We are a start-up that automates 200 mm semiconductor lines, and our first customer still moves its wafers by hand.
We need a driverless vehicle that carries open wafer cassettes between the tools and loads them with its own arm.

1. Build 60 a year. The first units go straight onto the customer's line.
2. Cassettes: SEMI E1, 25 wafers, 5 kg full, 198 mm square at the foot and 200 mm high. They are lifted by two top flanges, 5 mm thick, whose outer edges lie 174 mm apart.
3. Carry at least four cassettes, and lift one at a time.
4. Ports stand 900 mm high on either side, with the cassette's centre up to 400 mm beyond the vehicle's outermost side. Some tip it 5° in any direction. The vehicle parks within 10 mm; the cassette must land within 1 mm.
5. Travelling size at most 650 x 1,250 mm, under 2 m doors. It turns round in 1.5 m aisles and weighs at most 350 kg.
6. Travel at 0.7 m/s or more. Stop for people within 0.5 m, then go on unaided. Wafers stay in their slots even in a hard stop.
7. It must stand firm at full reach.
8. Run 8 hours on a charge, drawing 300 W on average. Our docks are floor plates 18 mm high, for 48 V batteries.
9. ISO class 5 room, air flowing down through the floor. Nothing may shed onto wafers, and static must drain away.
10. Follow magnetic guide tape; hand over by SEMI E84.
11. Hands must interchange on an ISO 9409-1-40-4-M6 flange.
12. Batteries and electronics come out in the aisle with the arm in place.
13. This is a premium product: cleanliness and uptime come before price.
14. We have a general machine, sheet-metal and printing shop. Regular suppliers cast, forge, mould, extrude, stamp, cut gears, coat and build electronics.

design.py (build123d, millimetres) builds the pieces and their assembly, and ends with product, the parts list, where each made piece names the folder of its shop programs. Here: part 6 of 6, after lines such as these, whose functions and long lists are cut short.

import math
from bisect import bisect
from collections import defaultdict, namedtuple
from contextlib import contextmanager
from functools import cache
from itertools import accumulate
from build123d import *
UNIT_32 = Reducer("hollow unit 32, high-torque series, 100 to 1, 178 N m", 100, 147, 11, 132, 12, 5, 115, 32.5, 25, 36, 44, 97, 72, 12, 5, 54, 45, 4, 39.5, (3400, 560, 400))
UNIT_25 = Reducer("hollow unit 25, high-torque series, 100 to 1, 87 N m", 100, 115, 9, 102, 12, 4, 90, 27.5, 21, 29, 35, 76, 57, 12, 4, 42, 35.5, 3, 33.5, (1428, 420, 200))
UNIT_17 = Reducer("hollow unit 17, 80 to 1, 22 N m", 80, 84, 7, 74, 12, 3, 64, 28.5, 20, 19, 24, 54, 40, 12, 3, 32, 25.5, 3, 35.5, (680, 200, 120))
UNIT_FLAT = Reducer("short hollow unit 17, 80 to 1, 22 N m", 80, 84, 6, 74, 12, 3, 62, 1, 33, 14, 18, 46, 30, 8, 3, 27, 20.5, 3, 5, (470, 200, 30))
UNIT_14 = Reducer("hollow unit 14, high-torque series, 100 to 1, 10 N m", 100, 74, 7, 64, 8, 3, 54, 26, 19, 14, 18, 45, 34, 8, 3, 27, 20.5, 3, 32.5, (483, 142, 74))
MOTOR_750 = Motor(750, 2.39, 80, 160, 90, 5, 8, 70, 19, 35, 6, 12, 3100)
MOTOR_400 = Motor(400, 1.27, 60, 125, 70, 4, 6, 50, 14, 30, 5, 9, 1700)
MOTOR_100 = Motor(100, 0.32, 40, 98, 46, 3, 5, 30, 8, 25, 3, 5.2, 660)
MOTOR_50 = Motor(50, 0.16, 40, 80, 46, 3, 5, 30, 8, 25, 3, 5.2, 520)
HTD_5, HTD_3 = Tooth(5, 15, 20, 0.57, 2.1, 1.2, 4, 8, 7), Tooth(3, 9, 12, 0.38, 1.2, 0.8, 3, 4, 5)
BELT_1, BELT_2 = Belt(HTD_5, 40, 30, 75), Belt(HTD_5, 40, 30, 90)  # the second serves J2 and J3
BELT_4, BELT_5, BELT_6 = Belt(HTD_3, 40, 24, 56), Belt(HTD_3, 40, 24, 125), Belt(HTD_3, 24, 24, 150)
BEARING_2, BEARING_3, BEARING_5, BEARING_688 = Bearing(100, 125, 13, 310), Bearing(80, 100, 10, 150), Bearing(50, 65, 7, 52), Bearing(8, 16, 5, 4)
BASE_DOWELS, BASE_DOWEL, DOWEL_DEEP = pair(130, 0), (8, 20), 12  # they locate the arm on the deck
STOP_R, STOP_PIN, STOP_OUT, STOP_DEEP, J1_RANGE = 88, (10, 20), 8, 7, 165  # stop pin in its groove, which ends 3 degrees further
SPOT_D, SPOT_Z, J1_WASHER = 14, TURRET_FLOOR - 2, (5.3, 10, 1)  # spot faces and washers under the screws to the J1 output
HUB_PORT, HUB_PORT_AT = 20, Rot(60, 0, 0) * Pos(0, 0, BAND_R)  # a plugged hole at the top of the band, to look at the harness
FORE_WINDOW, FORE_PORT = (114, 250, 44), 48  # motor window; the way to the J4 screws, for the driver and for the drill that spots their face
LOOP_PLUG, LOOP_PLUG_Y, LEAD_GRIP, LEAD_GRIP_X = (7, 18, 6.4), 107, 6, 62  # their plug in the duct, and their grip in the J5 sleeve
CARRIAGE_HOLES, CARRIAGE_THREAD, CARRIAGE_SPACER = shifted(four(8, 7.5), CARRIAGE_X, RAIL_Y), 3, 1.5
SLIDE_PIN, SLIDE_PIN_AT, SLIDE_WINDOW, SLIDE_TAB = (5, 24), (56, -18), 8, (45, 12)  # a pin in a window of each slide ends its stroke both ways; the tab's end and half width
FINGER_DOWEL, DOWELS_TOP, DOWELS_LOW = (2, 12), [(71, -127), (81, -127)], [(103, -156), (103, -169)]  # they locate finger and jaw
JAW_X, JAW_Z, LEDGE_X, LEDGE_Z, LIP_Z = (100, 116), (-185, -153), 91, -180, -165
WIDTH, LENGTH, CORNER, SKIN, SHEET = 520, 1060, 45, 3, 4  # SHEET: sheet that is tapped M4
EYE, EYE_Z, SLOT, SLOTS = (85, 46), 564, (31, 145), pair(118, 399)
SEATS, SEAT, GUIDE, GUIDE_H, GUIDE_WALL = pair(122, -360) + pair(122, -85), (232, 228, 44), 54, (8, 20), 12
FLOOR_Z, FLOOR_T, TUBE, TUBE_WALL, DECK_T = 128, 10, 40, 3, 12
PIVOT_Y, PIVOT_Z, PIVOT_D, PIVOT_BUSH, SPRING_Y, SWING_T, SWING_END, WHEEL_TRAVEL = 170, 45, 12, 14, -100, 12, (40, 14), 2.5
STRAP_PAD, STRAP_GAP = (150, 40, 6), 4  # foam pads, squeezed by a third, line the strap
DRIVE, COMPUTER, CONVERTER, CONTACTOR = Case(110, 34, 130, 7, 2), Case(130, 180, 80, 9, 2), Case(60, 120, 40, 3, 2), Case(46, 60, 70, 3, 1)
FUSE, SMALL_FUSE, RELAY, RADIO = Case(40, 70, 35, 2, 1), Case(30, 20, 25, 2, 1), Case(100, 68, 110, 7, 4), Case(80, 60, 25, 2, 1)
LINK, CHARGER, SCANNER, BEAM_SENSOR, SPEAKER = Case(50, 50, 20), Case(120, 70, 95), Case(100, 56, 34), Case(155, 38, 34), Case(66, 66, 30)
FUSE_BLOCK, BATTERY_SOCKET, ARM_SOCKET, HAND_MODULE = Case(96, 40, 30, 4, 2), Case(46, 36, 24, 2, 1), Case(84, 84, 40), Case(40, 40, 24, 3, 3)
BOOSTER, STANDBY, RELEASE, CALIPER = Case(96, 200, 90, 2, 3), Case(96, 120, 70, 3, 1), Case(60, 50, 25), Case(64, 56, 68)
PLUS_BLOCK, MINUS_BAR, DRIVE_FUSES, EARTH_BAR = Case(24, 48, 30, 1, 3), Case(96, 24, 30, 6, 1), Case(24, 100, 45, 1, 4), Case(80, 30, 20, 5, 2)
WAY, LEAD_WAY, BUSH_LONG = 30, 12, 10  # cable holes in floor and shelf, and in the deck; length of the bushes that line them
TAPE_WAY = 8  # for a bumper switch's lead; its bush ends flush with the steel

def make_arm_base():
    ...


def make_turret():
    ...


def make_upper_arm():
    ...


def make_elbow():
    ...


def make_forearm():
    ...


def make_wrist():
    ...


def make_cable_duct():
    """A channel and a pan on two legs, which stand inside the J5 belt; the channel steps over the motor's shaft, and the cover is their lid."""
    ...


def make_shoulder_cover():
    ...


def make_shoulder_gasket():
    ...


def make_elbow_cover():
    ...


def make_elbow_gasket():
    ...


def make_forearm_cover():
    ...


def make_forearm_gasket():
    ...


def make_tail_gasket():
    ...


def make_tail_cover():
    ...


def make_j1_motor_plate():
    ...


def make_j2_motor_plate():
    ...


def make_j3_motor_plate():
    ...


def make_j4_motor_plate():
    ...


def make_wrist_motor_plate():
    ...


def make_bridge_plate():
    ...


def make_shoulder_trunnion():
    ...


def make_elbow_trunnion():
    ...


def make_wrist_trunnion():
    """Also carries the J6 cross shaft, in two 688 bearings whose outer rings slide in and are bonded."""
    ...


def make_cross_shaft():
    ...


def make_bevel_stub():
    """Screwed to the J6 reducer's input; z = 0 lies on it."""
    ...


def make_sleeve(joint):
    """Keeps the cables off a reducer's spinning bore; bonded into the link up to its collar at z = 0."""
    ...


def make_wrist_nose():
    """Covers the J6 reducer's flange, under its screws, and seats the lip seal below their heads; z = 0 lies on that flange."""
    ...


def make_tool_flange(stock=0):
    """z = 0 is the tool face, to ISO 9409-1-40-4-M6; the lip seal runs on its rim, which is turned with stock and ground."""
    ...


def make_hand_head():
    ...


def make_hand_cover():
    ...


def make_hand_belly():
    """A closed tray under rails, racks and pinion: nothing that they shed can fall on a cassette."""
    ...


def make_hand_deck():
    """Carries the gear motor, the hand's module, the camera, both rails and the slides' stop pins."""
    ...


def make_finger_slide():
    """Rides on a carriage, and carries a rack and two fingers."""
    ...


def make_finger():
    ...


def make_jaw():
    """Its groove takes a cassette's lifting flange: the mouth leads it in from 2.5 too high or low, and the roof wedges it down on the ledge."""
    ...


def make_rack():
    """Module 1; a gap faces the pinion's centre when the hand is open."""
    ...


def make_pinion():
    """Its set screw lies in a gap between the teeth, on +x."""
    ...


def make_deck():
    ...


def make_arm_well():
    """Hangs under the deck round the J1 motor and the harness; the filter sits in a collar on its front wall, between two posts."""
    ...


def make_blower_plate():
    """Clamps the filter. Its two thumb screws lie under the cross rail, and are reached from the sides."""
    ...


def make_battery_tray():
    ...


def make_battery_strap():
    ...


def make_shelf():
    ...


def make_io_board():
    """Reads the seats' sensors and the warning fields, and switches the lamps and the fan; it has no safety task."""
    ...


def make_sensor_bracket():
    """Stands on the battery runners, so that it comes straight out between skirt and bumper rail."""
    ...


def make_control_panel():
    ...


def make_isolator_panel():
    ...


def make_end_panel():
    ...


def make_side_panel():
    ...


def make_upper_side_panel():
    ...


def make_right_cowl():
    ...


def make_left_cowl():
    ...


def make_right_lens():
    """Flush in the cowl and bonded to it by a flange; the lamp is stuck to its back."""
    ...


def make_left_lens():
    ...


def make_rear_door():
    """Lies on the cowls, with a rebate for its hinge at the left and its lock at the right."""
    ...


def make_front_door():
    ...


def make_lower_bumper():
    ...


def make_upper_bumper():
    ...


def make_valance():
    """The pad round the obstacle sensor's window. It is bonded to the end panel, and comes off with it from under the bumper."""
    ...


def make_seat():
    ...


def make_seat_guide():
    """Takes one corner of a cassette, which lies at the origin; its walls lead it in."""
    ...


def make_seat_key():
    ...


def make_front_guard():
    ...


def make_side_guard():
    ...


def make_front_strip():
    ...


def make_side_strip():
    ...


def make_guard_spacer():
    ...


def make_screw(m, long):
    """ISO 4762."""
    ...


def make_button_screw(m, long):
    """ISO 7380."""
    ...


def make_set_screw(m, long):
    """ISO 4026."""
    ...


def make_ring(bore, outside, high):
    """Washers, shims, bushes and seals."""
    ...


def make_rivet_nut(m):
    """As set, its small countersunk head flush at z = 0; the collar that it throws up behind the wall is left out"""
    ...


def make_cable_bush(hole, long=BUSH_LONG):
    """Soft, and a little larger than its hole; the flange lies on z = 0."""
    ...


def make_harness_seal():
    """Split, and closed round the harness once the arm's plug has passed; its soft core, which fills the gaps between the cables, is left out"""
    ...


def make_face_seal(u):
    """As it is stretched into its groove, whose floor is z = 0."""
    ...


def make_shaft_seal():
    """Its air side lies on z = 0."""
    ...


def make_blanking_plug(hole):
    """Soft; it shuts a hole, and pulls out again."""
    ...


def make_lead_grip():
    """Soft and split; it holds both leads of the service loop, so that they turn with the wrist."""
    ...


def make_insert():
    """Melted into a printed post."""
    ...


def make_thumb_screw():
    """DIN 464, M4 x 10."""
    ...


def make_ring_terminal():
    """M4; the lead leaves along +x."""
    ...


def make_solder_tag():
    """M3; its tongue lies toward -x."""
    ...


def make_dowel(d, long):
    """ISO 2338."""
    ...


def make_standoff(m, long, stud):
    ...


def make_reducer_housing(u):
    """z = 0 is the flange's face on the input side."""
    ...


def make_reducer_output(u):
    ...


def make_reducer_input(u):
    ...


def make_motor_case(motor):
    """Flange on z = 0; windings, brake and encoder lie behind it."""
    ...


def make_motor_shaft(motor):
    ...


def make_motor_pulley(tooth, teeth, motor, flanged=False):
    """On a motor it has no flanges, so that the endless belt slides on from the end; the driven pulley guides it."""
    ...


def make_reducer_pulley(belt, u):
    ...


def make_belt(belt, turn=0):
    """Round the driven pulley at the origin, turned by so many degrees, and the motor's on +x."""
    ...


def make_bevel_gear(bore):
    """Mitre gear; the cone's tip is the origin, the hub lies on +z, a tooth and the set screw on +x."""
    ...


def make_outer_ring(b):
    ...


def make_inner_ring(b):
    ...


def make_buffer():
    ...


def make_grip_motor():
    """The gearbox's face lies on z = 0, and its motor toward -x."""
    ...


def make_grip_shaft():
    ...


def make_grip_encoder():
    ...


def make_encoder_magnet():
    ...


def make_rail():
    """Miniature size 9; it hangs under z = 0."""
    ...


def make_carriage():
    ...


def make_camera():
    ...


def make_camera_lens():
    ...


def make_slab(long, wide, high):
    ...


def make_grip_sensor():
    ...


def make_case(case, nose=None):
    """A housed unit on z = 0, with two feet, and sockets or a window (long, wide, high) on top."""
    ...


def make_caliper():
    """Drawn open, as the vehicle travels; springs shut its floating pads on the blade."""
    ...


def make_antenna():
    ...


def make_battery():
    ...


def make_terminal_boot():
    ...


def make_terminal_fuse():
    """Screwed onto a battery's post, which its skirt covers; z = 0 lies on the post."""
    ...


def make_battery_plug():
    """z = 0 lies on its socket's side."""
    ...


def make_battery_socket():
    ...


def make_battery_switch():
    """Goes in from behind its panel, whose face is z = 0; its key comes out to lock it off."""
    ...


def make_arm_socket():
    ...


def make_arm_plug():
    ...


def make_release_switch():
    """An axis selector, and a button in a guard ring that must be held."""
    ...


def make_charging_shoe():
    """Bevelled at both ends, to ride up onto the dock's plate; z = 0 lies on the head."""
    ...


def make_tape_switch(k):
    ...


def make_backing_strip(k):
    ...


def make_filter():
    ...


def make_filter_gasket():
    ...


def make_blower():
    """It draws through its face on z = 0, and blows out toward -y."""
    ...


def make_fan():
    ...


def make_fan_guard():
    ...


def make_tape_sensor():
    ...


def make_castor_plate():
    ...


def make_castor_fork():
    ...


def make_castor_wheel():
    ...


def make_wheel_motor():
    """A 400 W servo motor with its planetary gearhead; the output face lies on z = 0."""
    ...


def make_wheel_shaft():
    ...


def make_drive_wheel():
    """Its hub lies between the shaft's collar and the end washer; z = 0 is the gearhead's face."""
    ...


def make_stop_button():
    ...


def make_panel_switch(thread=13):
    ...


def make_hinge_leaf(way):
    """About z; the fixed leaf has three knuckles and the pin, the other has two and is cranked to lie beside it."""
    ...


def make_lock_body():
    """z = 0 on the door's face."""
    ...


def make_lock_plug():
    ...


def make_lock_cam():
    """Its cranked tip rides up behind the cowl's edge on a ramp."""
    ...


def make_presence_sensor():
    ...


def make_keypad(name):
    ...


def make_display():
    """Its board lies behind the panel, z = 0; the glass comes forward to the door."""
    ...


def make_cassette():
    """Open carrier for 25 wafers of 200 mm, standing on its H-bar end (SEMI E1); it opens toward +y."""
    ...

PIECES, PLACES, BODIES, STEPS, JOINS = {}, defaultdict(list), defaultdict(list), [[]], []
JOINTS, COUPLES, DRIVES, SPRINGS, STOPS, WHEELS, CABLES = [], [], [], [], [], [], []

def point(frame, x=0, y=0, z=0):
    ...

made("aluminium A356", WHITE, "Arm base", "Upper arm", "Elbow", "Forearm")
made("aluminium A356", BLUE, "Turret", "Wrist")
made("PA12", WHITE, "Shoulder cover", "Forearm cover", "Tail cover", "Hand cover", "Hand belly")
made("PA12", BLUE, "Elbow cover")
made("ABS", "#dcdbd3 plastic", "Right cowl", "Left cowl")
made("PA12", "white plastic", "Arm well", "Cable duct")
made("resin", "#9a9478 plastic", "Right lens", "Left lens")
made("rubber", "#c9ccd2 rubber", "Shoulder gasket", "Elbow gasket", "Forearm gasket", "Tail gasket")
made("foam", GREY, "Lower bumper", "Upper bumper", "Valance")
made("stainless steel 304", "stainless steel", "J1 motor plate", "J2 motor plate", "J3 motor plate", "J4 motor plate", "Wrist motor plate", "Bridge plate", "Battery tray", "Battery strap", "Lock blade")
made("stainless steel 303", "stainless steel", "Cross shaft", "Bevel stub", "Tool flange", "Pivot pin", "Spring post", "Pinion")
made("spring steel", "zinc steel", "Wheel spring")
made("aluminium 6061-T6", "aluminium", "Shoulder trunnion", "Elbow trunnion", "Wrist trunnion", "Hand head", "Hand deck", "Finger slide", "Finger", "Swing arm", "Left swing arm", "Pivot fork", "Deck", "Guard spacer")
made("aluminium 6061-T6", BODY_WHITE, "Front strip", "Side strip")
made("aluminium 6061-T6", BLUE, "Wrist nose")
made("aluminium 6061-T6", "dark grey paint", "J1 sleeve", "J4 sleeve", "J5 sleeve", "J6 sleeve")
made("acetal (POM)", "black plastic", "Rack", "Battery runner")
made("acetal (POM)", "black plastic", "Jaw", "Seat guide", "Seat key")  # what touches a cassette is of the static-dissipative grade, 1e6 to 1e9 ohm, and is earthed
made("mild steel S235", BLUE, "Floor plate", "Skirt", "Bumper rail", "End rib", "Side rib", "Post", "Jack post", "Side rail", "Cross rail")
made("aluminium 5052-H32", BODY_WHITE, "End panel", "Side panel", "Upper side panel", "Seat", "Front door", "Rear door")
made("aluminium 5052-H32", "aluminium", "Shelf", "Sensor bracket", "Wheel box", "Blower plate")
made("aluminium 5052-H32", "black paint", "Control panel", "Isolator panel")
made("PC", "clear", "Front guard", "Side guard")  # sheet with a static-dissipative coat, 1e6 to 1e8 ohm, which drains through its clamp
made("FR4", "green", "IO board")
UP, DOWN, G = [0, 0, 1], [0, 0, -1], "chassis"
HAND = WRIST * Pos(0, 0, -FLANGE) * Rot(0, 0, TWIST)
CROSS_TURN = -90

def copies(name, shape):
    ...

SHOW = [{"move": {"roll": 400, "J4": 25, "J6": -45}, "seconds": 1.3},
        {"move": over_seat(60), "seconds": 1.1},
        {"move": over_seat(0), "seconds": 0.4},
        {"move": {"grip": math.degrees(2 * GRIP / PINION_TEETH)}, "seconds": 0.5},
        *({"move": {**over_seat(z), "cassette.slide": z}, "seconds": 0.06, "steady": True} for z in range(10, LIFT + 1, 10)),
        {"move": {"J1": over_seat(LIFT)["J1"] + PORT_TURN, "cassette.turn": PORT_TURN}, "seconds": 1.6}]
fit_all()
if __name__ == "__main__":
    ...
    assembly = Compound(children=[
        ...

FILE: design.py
        *copies("Battery tray", make_battery_tray()),  # Battery tray
        *copies("Battery strap", make_battery_strap()),  # Battery strap
        *copies("Shelf", make_shelf()),  # Shelf
        *copies("IO board", make_io_board()),  # IO board
        *copies("Sensor bracket", make_sensor_bracket()),  # Sensor bracket
        *copies("Deck", make_deck()),  # Deck
        *copies("Arm well", make_arm_well()),  # Arm well
        *copies("Blower plate", make_blower_plate()),  # Blower plate
        *copies("Control panel", make_control_panel()),  # Control panel
        *copies("Isolator panel", make_isolator_panel()),  # Isolator panel
        *copies("Arm base", make_arm_base()),  # Arm base
        *copies("J1 motor plate", make_j1_motor_plate()),  # J1 motor plate
        *copies("Turret", make_turret()),  # Turret
        *copies("J1 sleeve", make_sleeve(1)),  # J1 sleeve
        *copies("Bridge plate", make_bridge_plate()),  # Bridge plate
        *copies("Upper arm", make_upper_arm()),  # Upper arm
        *copies("Shoulder trunnion", make_shoulder_trunnion()),  # Shoulder trunnion
        *copies("J2 motor plate", make_j2_motor_plate()),  # J2 motor plate
        *copies("Elbow", make_elbow()),  # Elbow
        *copies("Elbow trunnion", make_elbow_trunnion()),  # Elbow trunnion
        *copies("J3 motor plate", make_j3_motor_plate()),  # J3 motor plate
        *copies("J4 motor plate", make_j4_motor_plate()),  # J4 motor plate
        *copies("Forearm", make_forearm()),  # Forearm
        *copies("J4 sleeve", make_sleeve(4)),  # J4 sleeve
        *copies("Wrist", make_wrist()),  # Wrist
        *copies("J5 sleeve", make_sleeve(5)),  # J5 sleeve
        *copies("Wrist motor plate", make_wrist_motor_plate()),  # Wrist motor plate
        *copies("Cable duct", make_cable_duct()),  # Cable duct
        *copies("Bevel stub", make_bevel_stub()),  # Bevel stub
        *copies("Wrist nose", make_wrist_nose()),  # Wrist nose
        *copies("Tool flange", make_tool_flange()),  # Tool flange
        *copies("J6 sleeve", make_sleeve(6)),  # J6 sleeve
        *copies("Wrist trunnion", make_wrist_trunnion()),  # Wrist trunnion
        *copies("Cross shaft", make_cross_shaft()),  # Cross shaft
        *copies("Hand head", make_hand_head()),  # Hand head
        *copies("Hand cover", make_hand_cover()),  # Hand cover
        *copies("Hand deck", make_hand_deck()),  # Hand deck
        *copies("Pinion", make_pinion()),  # Pinion
        *copies("Finger slide", make_finger_slide()),  # Finger slide
        *copies("Rack", make_rack()),  # Rack
        *copies("Hand belly", make_hand_belly()),  # Hand belly
        *copies("Finger", make_finger()),  # Finger
        *copies("Jaw", make_jaw()),  # Jaw
        *copies("Shoulder gasket", make_shoulder_gasket()),  # Shoulder gasket
        *copies("Shoulder cover", make_shoulder_cover()),  # Shoulder cover
        *copies("Elbow gasket", make_elbow_gasket()),  # Elbow gasket
        *copies("Elbow cover", make_elbow_cover()),  # Elbow cover
        *copies("Forearm gasket", make_forearm_gasket()),  # Forearm gasket
        *copies("Forearm cover", make_forearm_cover()),  # Forearm cover
        *copies("Tail gasket", make_tail_gasket()),  # Tail gasket
        *copies("Tail cover", make_tail_cover()),  # Tail cover
        *copies("End panel", make_end_panel()),  # End panel
        *copies("Valance", make_valance()),  # Valance
        *copies("Left cowl", make_left_cowl()),  # Left cowl
        *copies("Left lens", make_left_lens()),  # Left lens
        *copies("Front door", make_front_door()),  # Front door
        *copies("Right cowl", make_right_cowl()),  # Right cowl
        *copies("Right lens", make_right_lens()),  # Right lens
        *copies("Side panel", make_side_panel()),  # Side panel
        *copies("Upper side panel", make_upper_side_panel()),  # Upper side panel
        *copies("Rear door", make_rear_door()),  # Rear door
        *copies("Lower bumper", make_lower_bumper()),  # Lower bumper
        *copies("Upper bumper", make_upper_bumper()),  # Upper bumper
        *copies("Seat", make_seat()),  # Seat
        *copies("Seat guide", make_seat_guide()),  # Seat guide
        *copies("Seat key", make_seat_key()),  # Seat key
        *copies("Side guard", make_side_guard()),  # Side guard
        *copies("Front guard", make_front_guard()),  # Front guard
        *copies("Guard spacer", make_guard_spacer()),  # Guard spacer
        *copies("Side strip", make_side_strip()),  # Side strip
        *copies("Front strip", make_front_strip()),  # Front strip
        *copies("Rivet nut M5", make_rivet_nut(5)),  # Rivet nut M5
        *copies("Rivet nut M6", make_rivet_nut(6)),  # Rivet nut M6
        *copies("Cable bush 30", make_cable_bush(WAY)),  # Cable bush 30
        *copies("Cable bush 8", make_cable_bush(TAPE_WAY, SKIN)),  # Cable bush 8
        *copies("Castor plate", make_castor_plate()),  # Castor plate
        *copies("Castor fork", make_castor_fork()),  # Castor fork
        *copies("Castor wheel", make_castor_wheel()),  # Castor wheel
        *copies("Pivot bush", make_ring(PIVOT_D + 0.02, PIVOT_BUSH + 0.03, SWING_END[0] / 2)),  # Pivot bush
        *copies("Stop washer", make_ring(6.4, 18, 1.6)),  # Stop washer
        *copies("Wheel motor", make_wheel_motor()),  # Wheel motor
        *copies("Wheel shaft", make_wheel_shaft()),  # Wheel shaft
        *copies("Drive wheel", make_drive_wheel()),  # Drive wheel
        *copies("End washer", make_ring(6.4, 22, 2)),  # End washer
        *copies("Caliper", make_caliper()),  # Caliper
        *copies("Filter", make_filter()),  # Filter
        *copies("Filter gasket", make_filter_gasket()),  # Filter gasket
        *copies("Insert M4", make_insert()),  # Insert M4
        *copies("Thumb screw", make_thumb_screw()),  # Thumb screw
        *copies("Blower", make_blower()),  # Blower
        *copies("Harness seal", make_harness_seal()),  # Harness seal
        *copies("Fan", make_fan()),  # Fan
        *copies("Fan guard", make_fan_guard()),  # Fan guard
        *copies("Charging head", make_case(CHARGER)),  # Charging head
        *copies("Charging shoe", make_charging_shoe()),  # Charging shoe
        *copies("Standoff M4x80", make_standoff(4, 80, 8)),  # Standoff M4x80
        *copies("Tape sensor", make_tape_sensor()),  # Tape sensor
        *copies("Battery", make_battery()),  # Battery
        *copies("Terminal boot", make_terminal_boot()),  # Terminal boot
        *copies("Terminal fuse", make_terminal_fuse()),  # Terminal fuse
        *copies("Battery plug", make_battery_plug()),  # Battery plug
        *copies("Battery socket", make_battery_socket()),  # Battery socket
        *copies("Battery switch", make_battery_switch()),  # Battery switch
        *copies("Strap pad", make_slab(*STRAP_PAD)),  # Strap pad
        *copies("Servo drive", make_case(DRIVE)),  # Servo drive
        *copies("Arm drive", make_case(DRIVE)),  # Arm drive
        *copies("Step-up converter", make_case(BOOSTER)),  # Step-up converter
        *copies("Brake release unit", make_case(STANDBY)),  # Brake release unit
        *copies("Release switch", make_release_switch()),  # Release switch
        *copies("Arm socket", make_arm_socket()),  # Arm socket
        *copies("Arm plug", make_arm_plug()),  # Arm plug
        *copies("Vehicle computer", make_case(COMPUTER)),  # Vehicle computer
        *copies("DC converter", make_case(CONVERTER)),  # DC converter
        *copies("Contactor", make_case(CONTACTOR)),  # Contactor
        *copies("Main fuse", make_case(FUSE)),  # Main fuse
        *copies("Control fuse", make_case(SMALL_FUSE)),  # Control fuse
        *copies("Charge fuse", make_case(SMALL_FUSE)),  # Charge fuse
        *copies("Drive fuses", make_case(DRIVE_FUSES)),  # Drive fuses
        *copies("Plus block", make_case(PLUS_BLOCK)),  # Plus block
        *copies("Minus bar", make_case(MINUS_BAR)),  # Minus bar
        *copies("Earth bar", make_case(EARTH_BAR)),  # Earth bar
        *copies("Ring terminal", make_ring_terminal()),  # Ring terminal
        *copies("Fuse block", make_case(FUSE_BLOCK)),  # Fuse block
        *copies("Safety relay", make_case(RELAY)),  # Safety relay
        *copies("Radio", make_case(RADIO)),  # Radio
        *copies("Antenna", make_antenna()),  # Antenna
        *copies("Standoff M3x10", make_standoff(3, 10, 6)),  # Standoff M3x10
        *copies("Obstacle sensor", make_case(SCANNER, (*EYE, 14))),  # Obstacle sensor
        *copies("Speaker", make_case(SPEAKER)),  # Speaker
        *copies("Beam sensor", make_case(BEAM_SENSOR, (*SLOT[::-1], SKIN))),  # Beam sensor
        *copies("Cable bush 12", make_cable_bush(LEAD_WAY)),  # Cable bush 12
        *copies("Display", make_display()),  # Display
        *copies("Push button", make_panel_switch()),  # Push button
        *copies("Reset button", make_panel_switch(DECK_T + 8)),  # Reset button
        *copies("Switch nut", make_ring(22, 29, 6)),  # Switch nut
        *copies("Key switch", make_panel_switch()),  # Key switch
        *copies("Keypad", make_keypad("Keypad")),  # Keypad
        *copies("Number keypad", make_keypad("Number keypad")),  # Number keypad
        *copies("Optical link", make_case(LINK)),  # Optical link
        *copies("Reducer 32 housing", make_reducer_housing(UNIT_32)),  # Reducer 32 housing
        *copies("Reducer 32 output", make_reducer_output(UNIT_32)),  # Reducer 32 output
        *copies("Reducer 32 input", make_reducer_input(UNIT_32)),  # Reducer 32 input
        *copies("Large pulley", make_reducer_pulley(BELT_2, UNIT_32)),  # Large pulley
        *copies("Motor 400 W case", make_motor_case(MOTOR_400)),  # Motor 400 W case
        *copies("Motor 400 W shaft", make_motor_shaft(MOTOR_400)),  # Motor 400 W shaft
        *copies("Motor pulley bore 14", make_motor_pulley(HTD_5, BELT_1.driver, MOTOR_400)),  # Motor pulley bore 14
        *copies("Belt 5M 375", make_belt(BELT_1)),  # Belt 5M 375
        *copies("Seal 115", make_face_seal(UNIT_32)),  # Seal 115
        *copies("Stop pin", make_dowel(*STOP_PIN)),  # Stop pin
        *copies("Washer M5", make_ring(*J1_WASHER)),  # Washer M5
        *copies("Stop buffer", make_buffer()),  # Stop buffer
        *copies("Bearing 100 outer ring", make_outer_ring(BEARING_2)),  # Bearing 100 outer ring
        *copies("Bearing 100 inner ring", make_inner_ring(BEARING_2)),  # Bearing 100 inner ring
        *copies("Motor 750 W case", make_motor_case(MOTOR_750)),  # Motor 750 W case
        *copies("Motor 750 W shaft", make_motor_shaft(MOTOR_750)),  # Motor 750 W shaft
        *copies("Motor pulley bore 19", make_motor_pulley(HTD_5, BELT_2.driver, MOTOR_750)),  # Motor pulley bore 19
        *copies("Belt 5M 450", make_belt(BELT_2)),  # Belt 5M 450
        *copies("Seal 90", make_face_seal(UNIT_25)),  # Seal 90
        *copies("Reducer 25 housing", make_reducer_housing(UNIT_25)),  # Reducer 25 housing
        *copies("Reducer 25 output", make_reducer_output(UNIT_25)),  # Reducer 25 output
        *copies("Reducer 25 input", make_reducer_input(UNIT_25)),  # Reducer 25 input
        *copies("J3 pulley", make_reducer_pulley(BELT_2, UNIT_25)),  # J3 pulley
        *copies("Bearing 80 outer ring", make_outer_ring(BEARING_3)),  # Bearing 80 outer ring
        *copies("Bearing 80 inner ring", make_inner_ring(BEARING_3)),  # Bearing 80 inner ring
        *copies("Reducer 17 housing", make_reducer_housing(UNIT_17)),  # Reducer 17 housing
        *copies("Reducer 17 output", make_reducer_output(UNIT_17)),  # Reducer 17 output
        *copies("Reducer 17 input", make_reducer_input(UNIT_17)),  # Reducer 17 input
        *copies("J4 pulley", make_reducer_pulley(BELT_4, UNIT_17)),  # J4 pulley
        *copies("Motor 100 W case", make_motor_case(MOTOR_100)),  # Motor 100 W case
        *copies("Motor 100 W shaft", make_motor_shaft(MOTOR_100)),  # Motor 100 W shaft
        *copies("Motor pulley bore 8", make_motor_pulley(HTD_3, BELT_5.driver, MOTOR_100)),  # Motor pulley bore 8
        *copies("Belt 3M 168", make_belt(BELT_4)),  # Belt 3M 168
        *copies("Seal 64", make_face_seal(UNIT_17)),  # Seal 64
        *copies("Hub plug", make_blanking_plug(HUB_PORT)),  # Hub plug
        *copies("Forearm plug", make_blanking_plug(FORE_PORT)),  # Forearm plug
        *copies("Lead grip", make_lead_grip()),  # Lead grip
        *copies("Loop plug", make_slab(*LOOP_PLUG)),  # Loop plug
        *copies("Seal 62", make_face_seal(UNIT_FLAT)),  # Seal 62
        *copies("Reducer short 17 housing", make_reducer_housing(UNIT_FLAT)),  # Reducer short 17 housing
        *copies("Reducer short 17 output", make_reducer_output(UNIT_FLAT)),  # Reducer short 17 output
        *copies("Reducer short 17 input", make_reducer_input(UNIT_FLAT)),  # Reducer short 17 input
        *copies("J5 pulley", make_reducer_pulley(BELT_5, UNIT_FLAT)),  # J5 pulley
        *copies("Belt 3M 375", make_belt(BELT_5)),  # Belt 3M 375
        *copies("Reducer 14 housing", make_reducer_housing(UNIT_14)),  # Reducer 14 housing
        *copies("Reducer 14 output", make_reducer_output(UNIT_14)),  # Reducer 14 output
        *copies("Reducer 14 input", make_reducer_input(UNIT_14)),  # Reducer 14 input
        *copies("Mitre gear bore 14", make_bevel_gear(14)),  # Mitre gear bore 14
        *copies("Seal 50", make_shaft_seal()),  # Seal 50
        *copies("Bearing 50 outer ring", make_outer_ring(BEARING_5)),  # Bearing 50 outer ring
        *copies("Bearing 50 inner ring", make_inner_ring(BEARING_5)),  # Bearing 50 inner ring
        *copies("Bearing 8 outer ring", make_outer_ring(BEARING_688)),  # Bearing 8 outer ring
        *copies("Bearing 8 inner ring", make_inner_ring(BEARING_688)),  # Bearing 8 inner ring
        *copies("Shim", make_ring(8.05, 10.5, 1)),  # Shim
        *copies("Mitre gear bore 8", make_bevel_gear(8)),  # Mitre gear bore 8
        *copies("Motor 50 W case", make_motor_case(MOTOR_50)),  # Motor 50 W case
        *copies("Motor 50 W shaft", make_motor_shaft(MOTOR_50)),  # Motor 50 W shaft
        *copies("Cross shaft pulley", make_motor_pulley(HTD_3, BELT_6.driven, MOTOR_50, flanged=True)),  # Cross shaft pulley
        *copies("Belt 3M 450", make_belt(BELT_6, CROSS_TURN)),  # Belt 3M 450
        *copies("Tool dowel", make_dowel(6, 14)),  # Tool dowel
        *copies("Dowel 8x20", make_dowel(*BASE_DOWEL)),  # Dowel 8x20
        *copies("Dowel 2x12", make_dowel(*FINGER_DOWEL)),  # Dowel 2x12
        *copies("Dowel 5x24", make_dowel(*SLIDE_PIN)),  # Dowel 5x24
        *copies("Standoff M4x90", make_standoff(4, 90, 8)),  # Standoff M4x90
        *copies("Grip motor", make_grip_motor()),  # Grip motor
        *copies("Grip motor shaft", make_grip_shaft()),  # Grip motor shaft
        *copies("Grip encoder", make_grip_encoder()),  # Grip encoder
        *copies("Encoder magnet", make_encoder_magnet()),  # Encoder magnet
        *copies("Hand module", make_case(HAND_MODULE)),  # Hand module
        *copies("Rail", make_rail()),  # Rail
        *copies("Carriage", make_carriage()),  # Carriage
        *copies("Camera", make_camera()),  # Camera
        *copies("Camera lens", make_camera_lens()),  # Camera lens
        *copies("Spacer", make_ring(3.2, 6, CARRIAGE_SPACER)),  # Spacer
        *copies("Grip sensor", make_grip_sensor()),  # Grip sensor
        *copies("Solder tag", make_solder_tag()),  # Solder tag
        *copies("Corner lamp", make_slab(28, 20, 6)),  # Corner lamp
        *copies("Stop button", make_stop_button()),  # Stop button
        *copies("Fixed hinge leaf", make_hinge_leaf(1)),  # Fixed hinge leaf
        *copies("Moving hinge leaf", make_hinge_leaf(-1)),  # Moving hinge leaf
        *copies("Lock body", make_lock_body()),  # Lock body
        *copies("Lock plug", make_lock_plug()),  # Lock plug
        *copies("Panel nut", make_ring(12, 18, 4)),  # Panel nut
        *copies("Lock cam", make_lock_cam()),  # Lock cam
        *copies("Backing strip", make_backing_strip(0)),  # Backing strip
        *copies("Upper backing strip", make_backing_strip(1)),  # Upper backing strip
        *copies("Tape switch", make_tape_switch(0)),  # Tape switch
        *copies("Upper tape switch", make_tape_switch(1)),  # Upper tape switch
        *copies("Standoff M4x40", make_standoff(4, 40, 8)),  # Standoff M4x40
        *copies("Presence sensor", make_presence_sensor()),  # Presence sensor
        *copies("Cassette", make_cassette()),  # Cassette
        *copies("Screw M8x12", make_screw(8, 12)),  # Screw M8x12
        *copies("Screw M8x20", make_screw(8, 20)),  # Screw M8x20
        *copies("Screw M6x12", make_screw(6, 12)),  # Screw M6x12
        *copies("Screw M5x20", make_screw(5, 20)),  # Screw M5x20
        *copies("Screw M8x25", make_screw(8, 25)),  # Screw M8x25
        *copies("Screw M4x10", make_screw(4, 10)),  # Screw M4x10
        *copies("Screw M4x30", make_screw(4, 30)),  # Screw M4x30
        *copies("Screw M6x16", make_screw(6, 16)),  # Screw M6x16
        *copies("Screw M4x8", make_screw(4, 8)),  # Screw M4x8
        *copies("Screw M3x6", make_screw(3, 6)),  # Screw M3x6
        *copies("Button screw M6x25", make_button_screw(6, 25)),  # Button screw M6x25
        *copies("Screw M3x8", make_screw(3, 8)),  # Screw M3x8
        *copies("Button screw M3x16", make_button_screw(3, 16)),  # Button screw M3x16
        *copies("Screw M4x16", make_screw(4, 16)),  # Screw M4x16
        *copies("Set screw M4x8", make_set_screw(4, 8)),  # Set screw M4x8
        *copies("Screw M5x12", make_screw(5, 12)),  # Screw M5x12
        *copies("Screw M5x16", make_screw(5, 16)),  # Screw M5x16
        *copies("Screw M5x14", make_screw(5, 14)),  # Screw M5x14
        *copies("Screw M3x16", make_screw(3, 16)),  # Screw M3x16
        *copies("Screw M4x12", make_screw(4, 12)),  # Screw M4x12
        *copies("Screw M3x25", make_screw(3, 25)),  # Screw M3x25
        *copies("Screw M3x10", make_screw(3, 10)),  # Screw M3x10
        *copies("Set screw M3x4", make_set_screw(3, 4)),  # Set screw M3x4
        *copies("Screw M3x12", make_screw(3, 12)),  # Screw M3x12
        *copies("Screw M3x20", make_screw(3, 20)),  # Screw M3x20
        *copies("Set screw M3x6", make_set_screw(3, 6)),  # Set screw M3x6
        *copies("Screw M6x20", make_screw(6, 20)),  # Screw M6x20
        *copies("Set screw M3x5", make_set_screw(3, 5)),  # Set screw M3x5
        *copies("Screw M3x14", make_screw(3, 14)),  # Screw M3x14
        *copies("Button screw M3x12", make_button_screw(3, 12)),  # Button screw M3x12
        *copies("Screw M12x30", make_screw(12, 30)),  # Screw M12x30
        *copies("Button screw M5x16", make_button_screw(5, 16)),  # Button screw M5x16
        *copies("Button screw M3x6", make_button_screw(3, 6)),  # Button screw M3x6
        *copies("Button screw M4x10", make_button_screw(4, 10)),  # Button screw M4x10
        *copies("Screw M4x6", make_screw(4, 6)),  # Screw M4x6
        *copies("Screw M4x35", make_screw(4, 35)),  # Screw M4x35
        *copies("Screw M6x25", make_screw(6, 25)),  # Screw M6x25
        *copies("Screw M6x60", make_screw(6, 60)),  # Screw M6x60
        *copies("Button screw M3x8", make_button_screw(3, 8)),  # Button screw M3x8
        *copies("Button screw M3x20", make_button_screw(3, 20)),  # Button screw M3x20
        *copies("Button screw M4x8", make_button_screw(4, 8)),  # Button screw M4x8
        *copies("Button screw M4x16", make_button_screw(4, 16)),  # Button screw M4x16
        *copies("Button screw M4x25", make_button_screw(4, 25)),  # Button screw M4x25
    ])

    product = {
        "name": "Cleanroom cassette vehicle with six-axis arm",
        "yearly": 60,
        "pieces": PIECES,
        "bodies": dict(BODIES),
        "joins": JOINS,
        "joints": JOINTS,
        "stops": STOPS,
        "couples": COUPLES,
        "springs": SPRINGS,
        "drives": DRIVES,
        "rolls": {"along": [0, -1, 0], "wheels": WHEELS},
        "tools": [{"on": "Jaw-1", "at": point(HAND, 0, 0, LEDGE_Z), "payload_kg": 5}],
        "carries": [{"on": [f"Seat-{k + 1}"], "newtons": 50} for k in range(len(SEATS))],
        # Rails: 48 V from two trays of two 12 V 75 Ah blocks. Each tray has a 100 A fuse on its plus post and a plug; then come the
        #   63 A fuse, the first plus block, the lockable battery switch, the second plus block, two contactors in series and the drive
        #   fuses (16 mm2; the computer holds the sum to 60 A). Each wheel drive has 25 A and 4 mm2 of its own, the step-up converter
        #   50 A and 10 mm2; all return to the minus bar. The converter gives 300 V 6.7 A, isolated, to the six arm drives (1.5 mm2).
        # 24 V 12 A from the converter, behind the switch and the 10 A fuse; the rear key turns it on. Fuse block: computer 3 A, safety relay with
        #   brakes, calipers and scanners 7.5 A, gripper motor 1 A, hand logic 1 A, IO board 2 A, blower 1 A, brake release unit 1 A.
        # Charging, 20 A: from the shoes through the third contactor and a 25 A fuse to the first plus block, on the battery's side of the
        #   switch. The safety relay shuts that contactor when the computer asks, at the dock only; with the switch off, bus and shoes are dead.
        # Earth, 2.5 mm2, from the bar on the bare shelf: step-up converter, arm drives, floor plate, deck and arm base; each motor's earth core
        #   bonds its link. Drain leads join the four seats, and both jaws through the hand's cable; the conductive tyres lead to the floor.
        # Wheel motors: hybrid cables of 11 mm, 1.5 mm2 for 10 A rated and 30 A peak, with encoder and brake. Each wheel drive also
        #   feeds the caliper of its swing arm, 0.5 A, which shuts with the wheel's brake; J1 to J3 move only while both are shut.
        # Arm motors, 200 V, rated and peak: J2 4.4 and 13 A on 0.75 mm2 (8 mm); J1 and J3 2.8 and 8.5 A on 0.5 mm2 (7 mm); J4 to J6 0.9 and
        #   2.8 A on 0.2 mm2 (5 and 4.5 mm). Each is a loose lay of fine-stranded ETFE cores in a greased braid, which twists far
        #   more easily than a jacketed cable: three phases, earth, a brake pair and a screened two-wire encoder line. All end in
        #   the arm's plug, and part at in-line plugs under the covers of the belts that they pass through.
        # Hand cable (4 mm, 0.14 mm2: two fused 24 V pairs, data and earth), to the plug in the duct; from there two leads of 2.4 mm, supply and
        #   data with earth, run through the J5 service loop to the hand's module: gripper motor, its encoder, camera, both grip sensors.
        # Safety relay, two channels, with two kinds of stop.
        #   A protective field (two scanners, four area sensors): the drives ramp down at 1.5 m/s2, under the wafers' friction, and stay powered;
        #   the brakes shut at rest, and the vehicle goes on by itself 2 s after the field is clear. From 0.8 m/s that takes 0.35 m with
        #   0.17 s of delay; the field is 0.6 m long.
        #   Four stop buttons, four bumper tapes and the insulation monitor: the drives stop as fast as they can; then, after 0.5 s at most, the
        #   three contactors, torque, the brakes' 24 V and the gripper motor's are cut, until a reset button at the side of the deck is pressed.
        #   To turn, or to dock with the field muted, the drives hold the corners to 0.1 m/s: with 0.1 s from tape to braking the vehicle
        #   runs on 12 mm, and the strips behind the tapes give 14 and 17.
        # Brake release: while the button on the deck is held, the unit's own battery lifts the brake that the selector names (both
        #   wheels with their calipers, or one arm axis), whatever the relay and the main battery do.
        # IO board: six warning fields and four presence sensors; four lamps and the fan.
        # Computer: fieldbus to drives and hand, IO board, relay, radio with its antenna on the deck, tape sensors, both optical links, display,
        #   both keypads, start, pause, mode key, speakers.
        "cables": CABLES,
        "order": STEPS[0],
        "show": SHOW,
        "spec": {"grams": 290000,
                 "volts": 48, "watts": 300, "run_hours": 8, "mates": [["Tool flange-1", "PCD 40"]],
                 "loads": [{"on": f"Jaw-{k}", "newtons": 25, "way": DOWN} for k in (1, 2)]},
    }
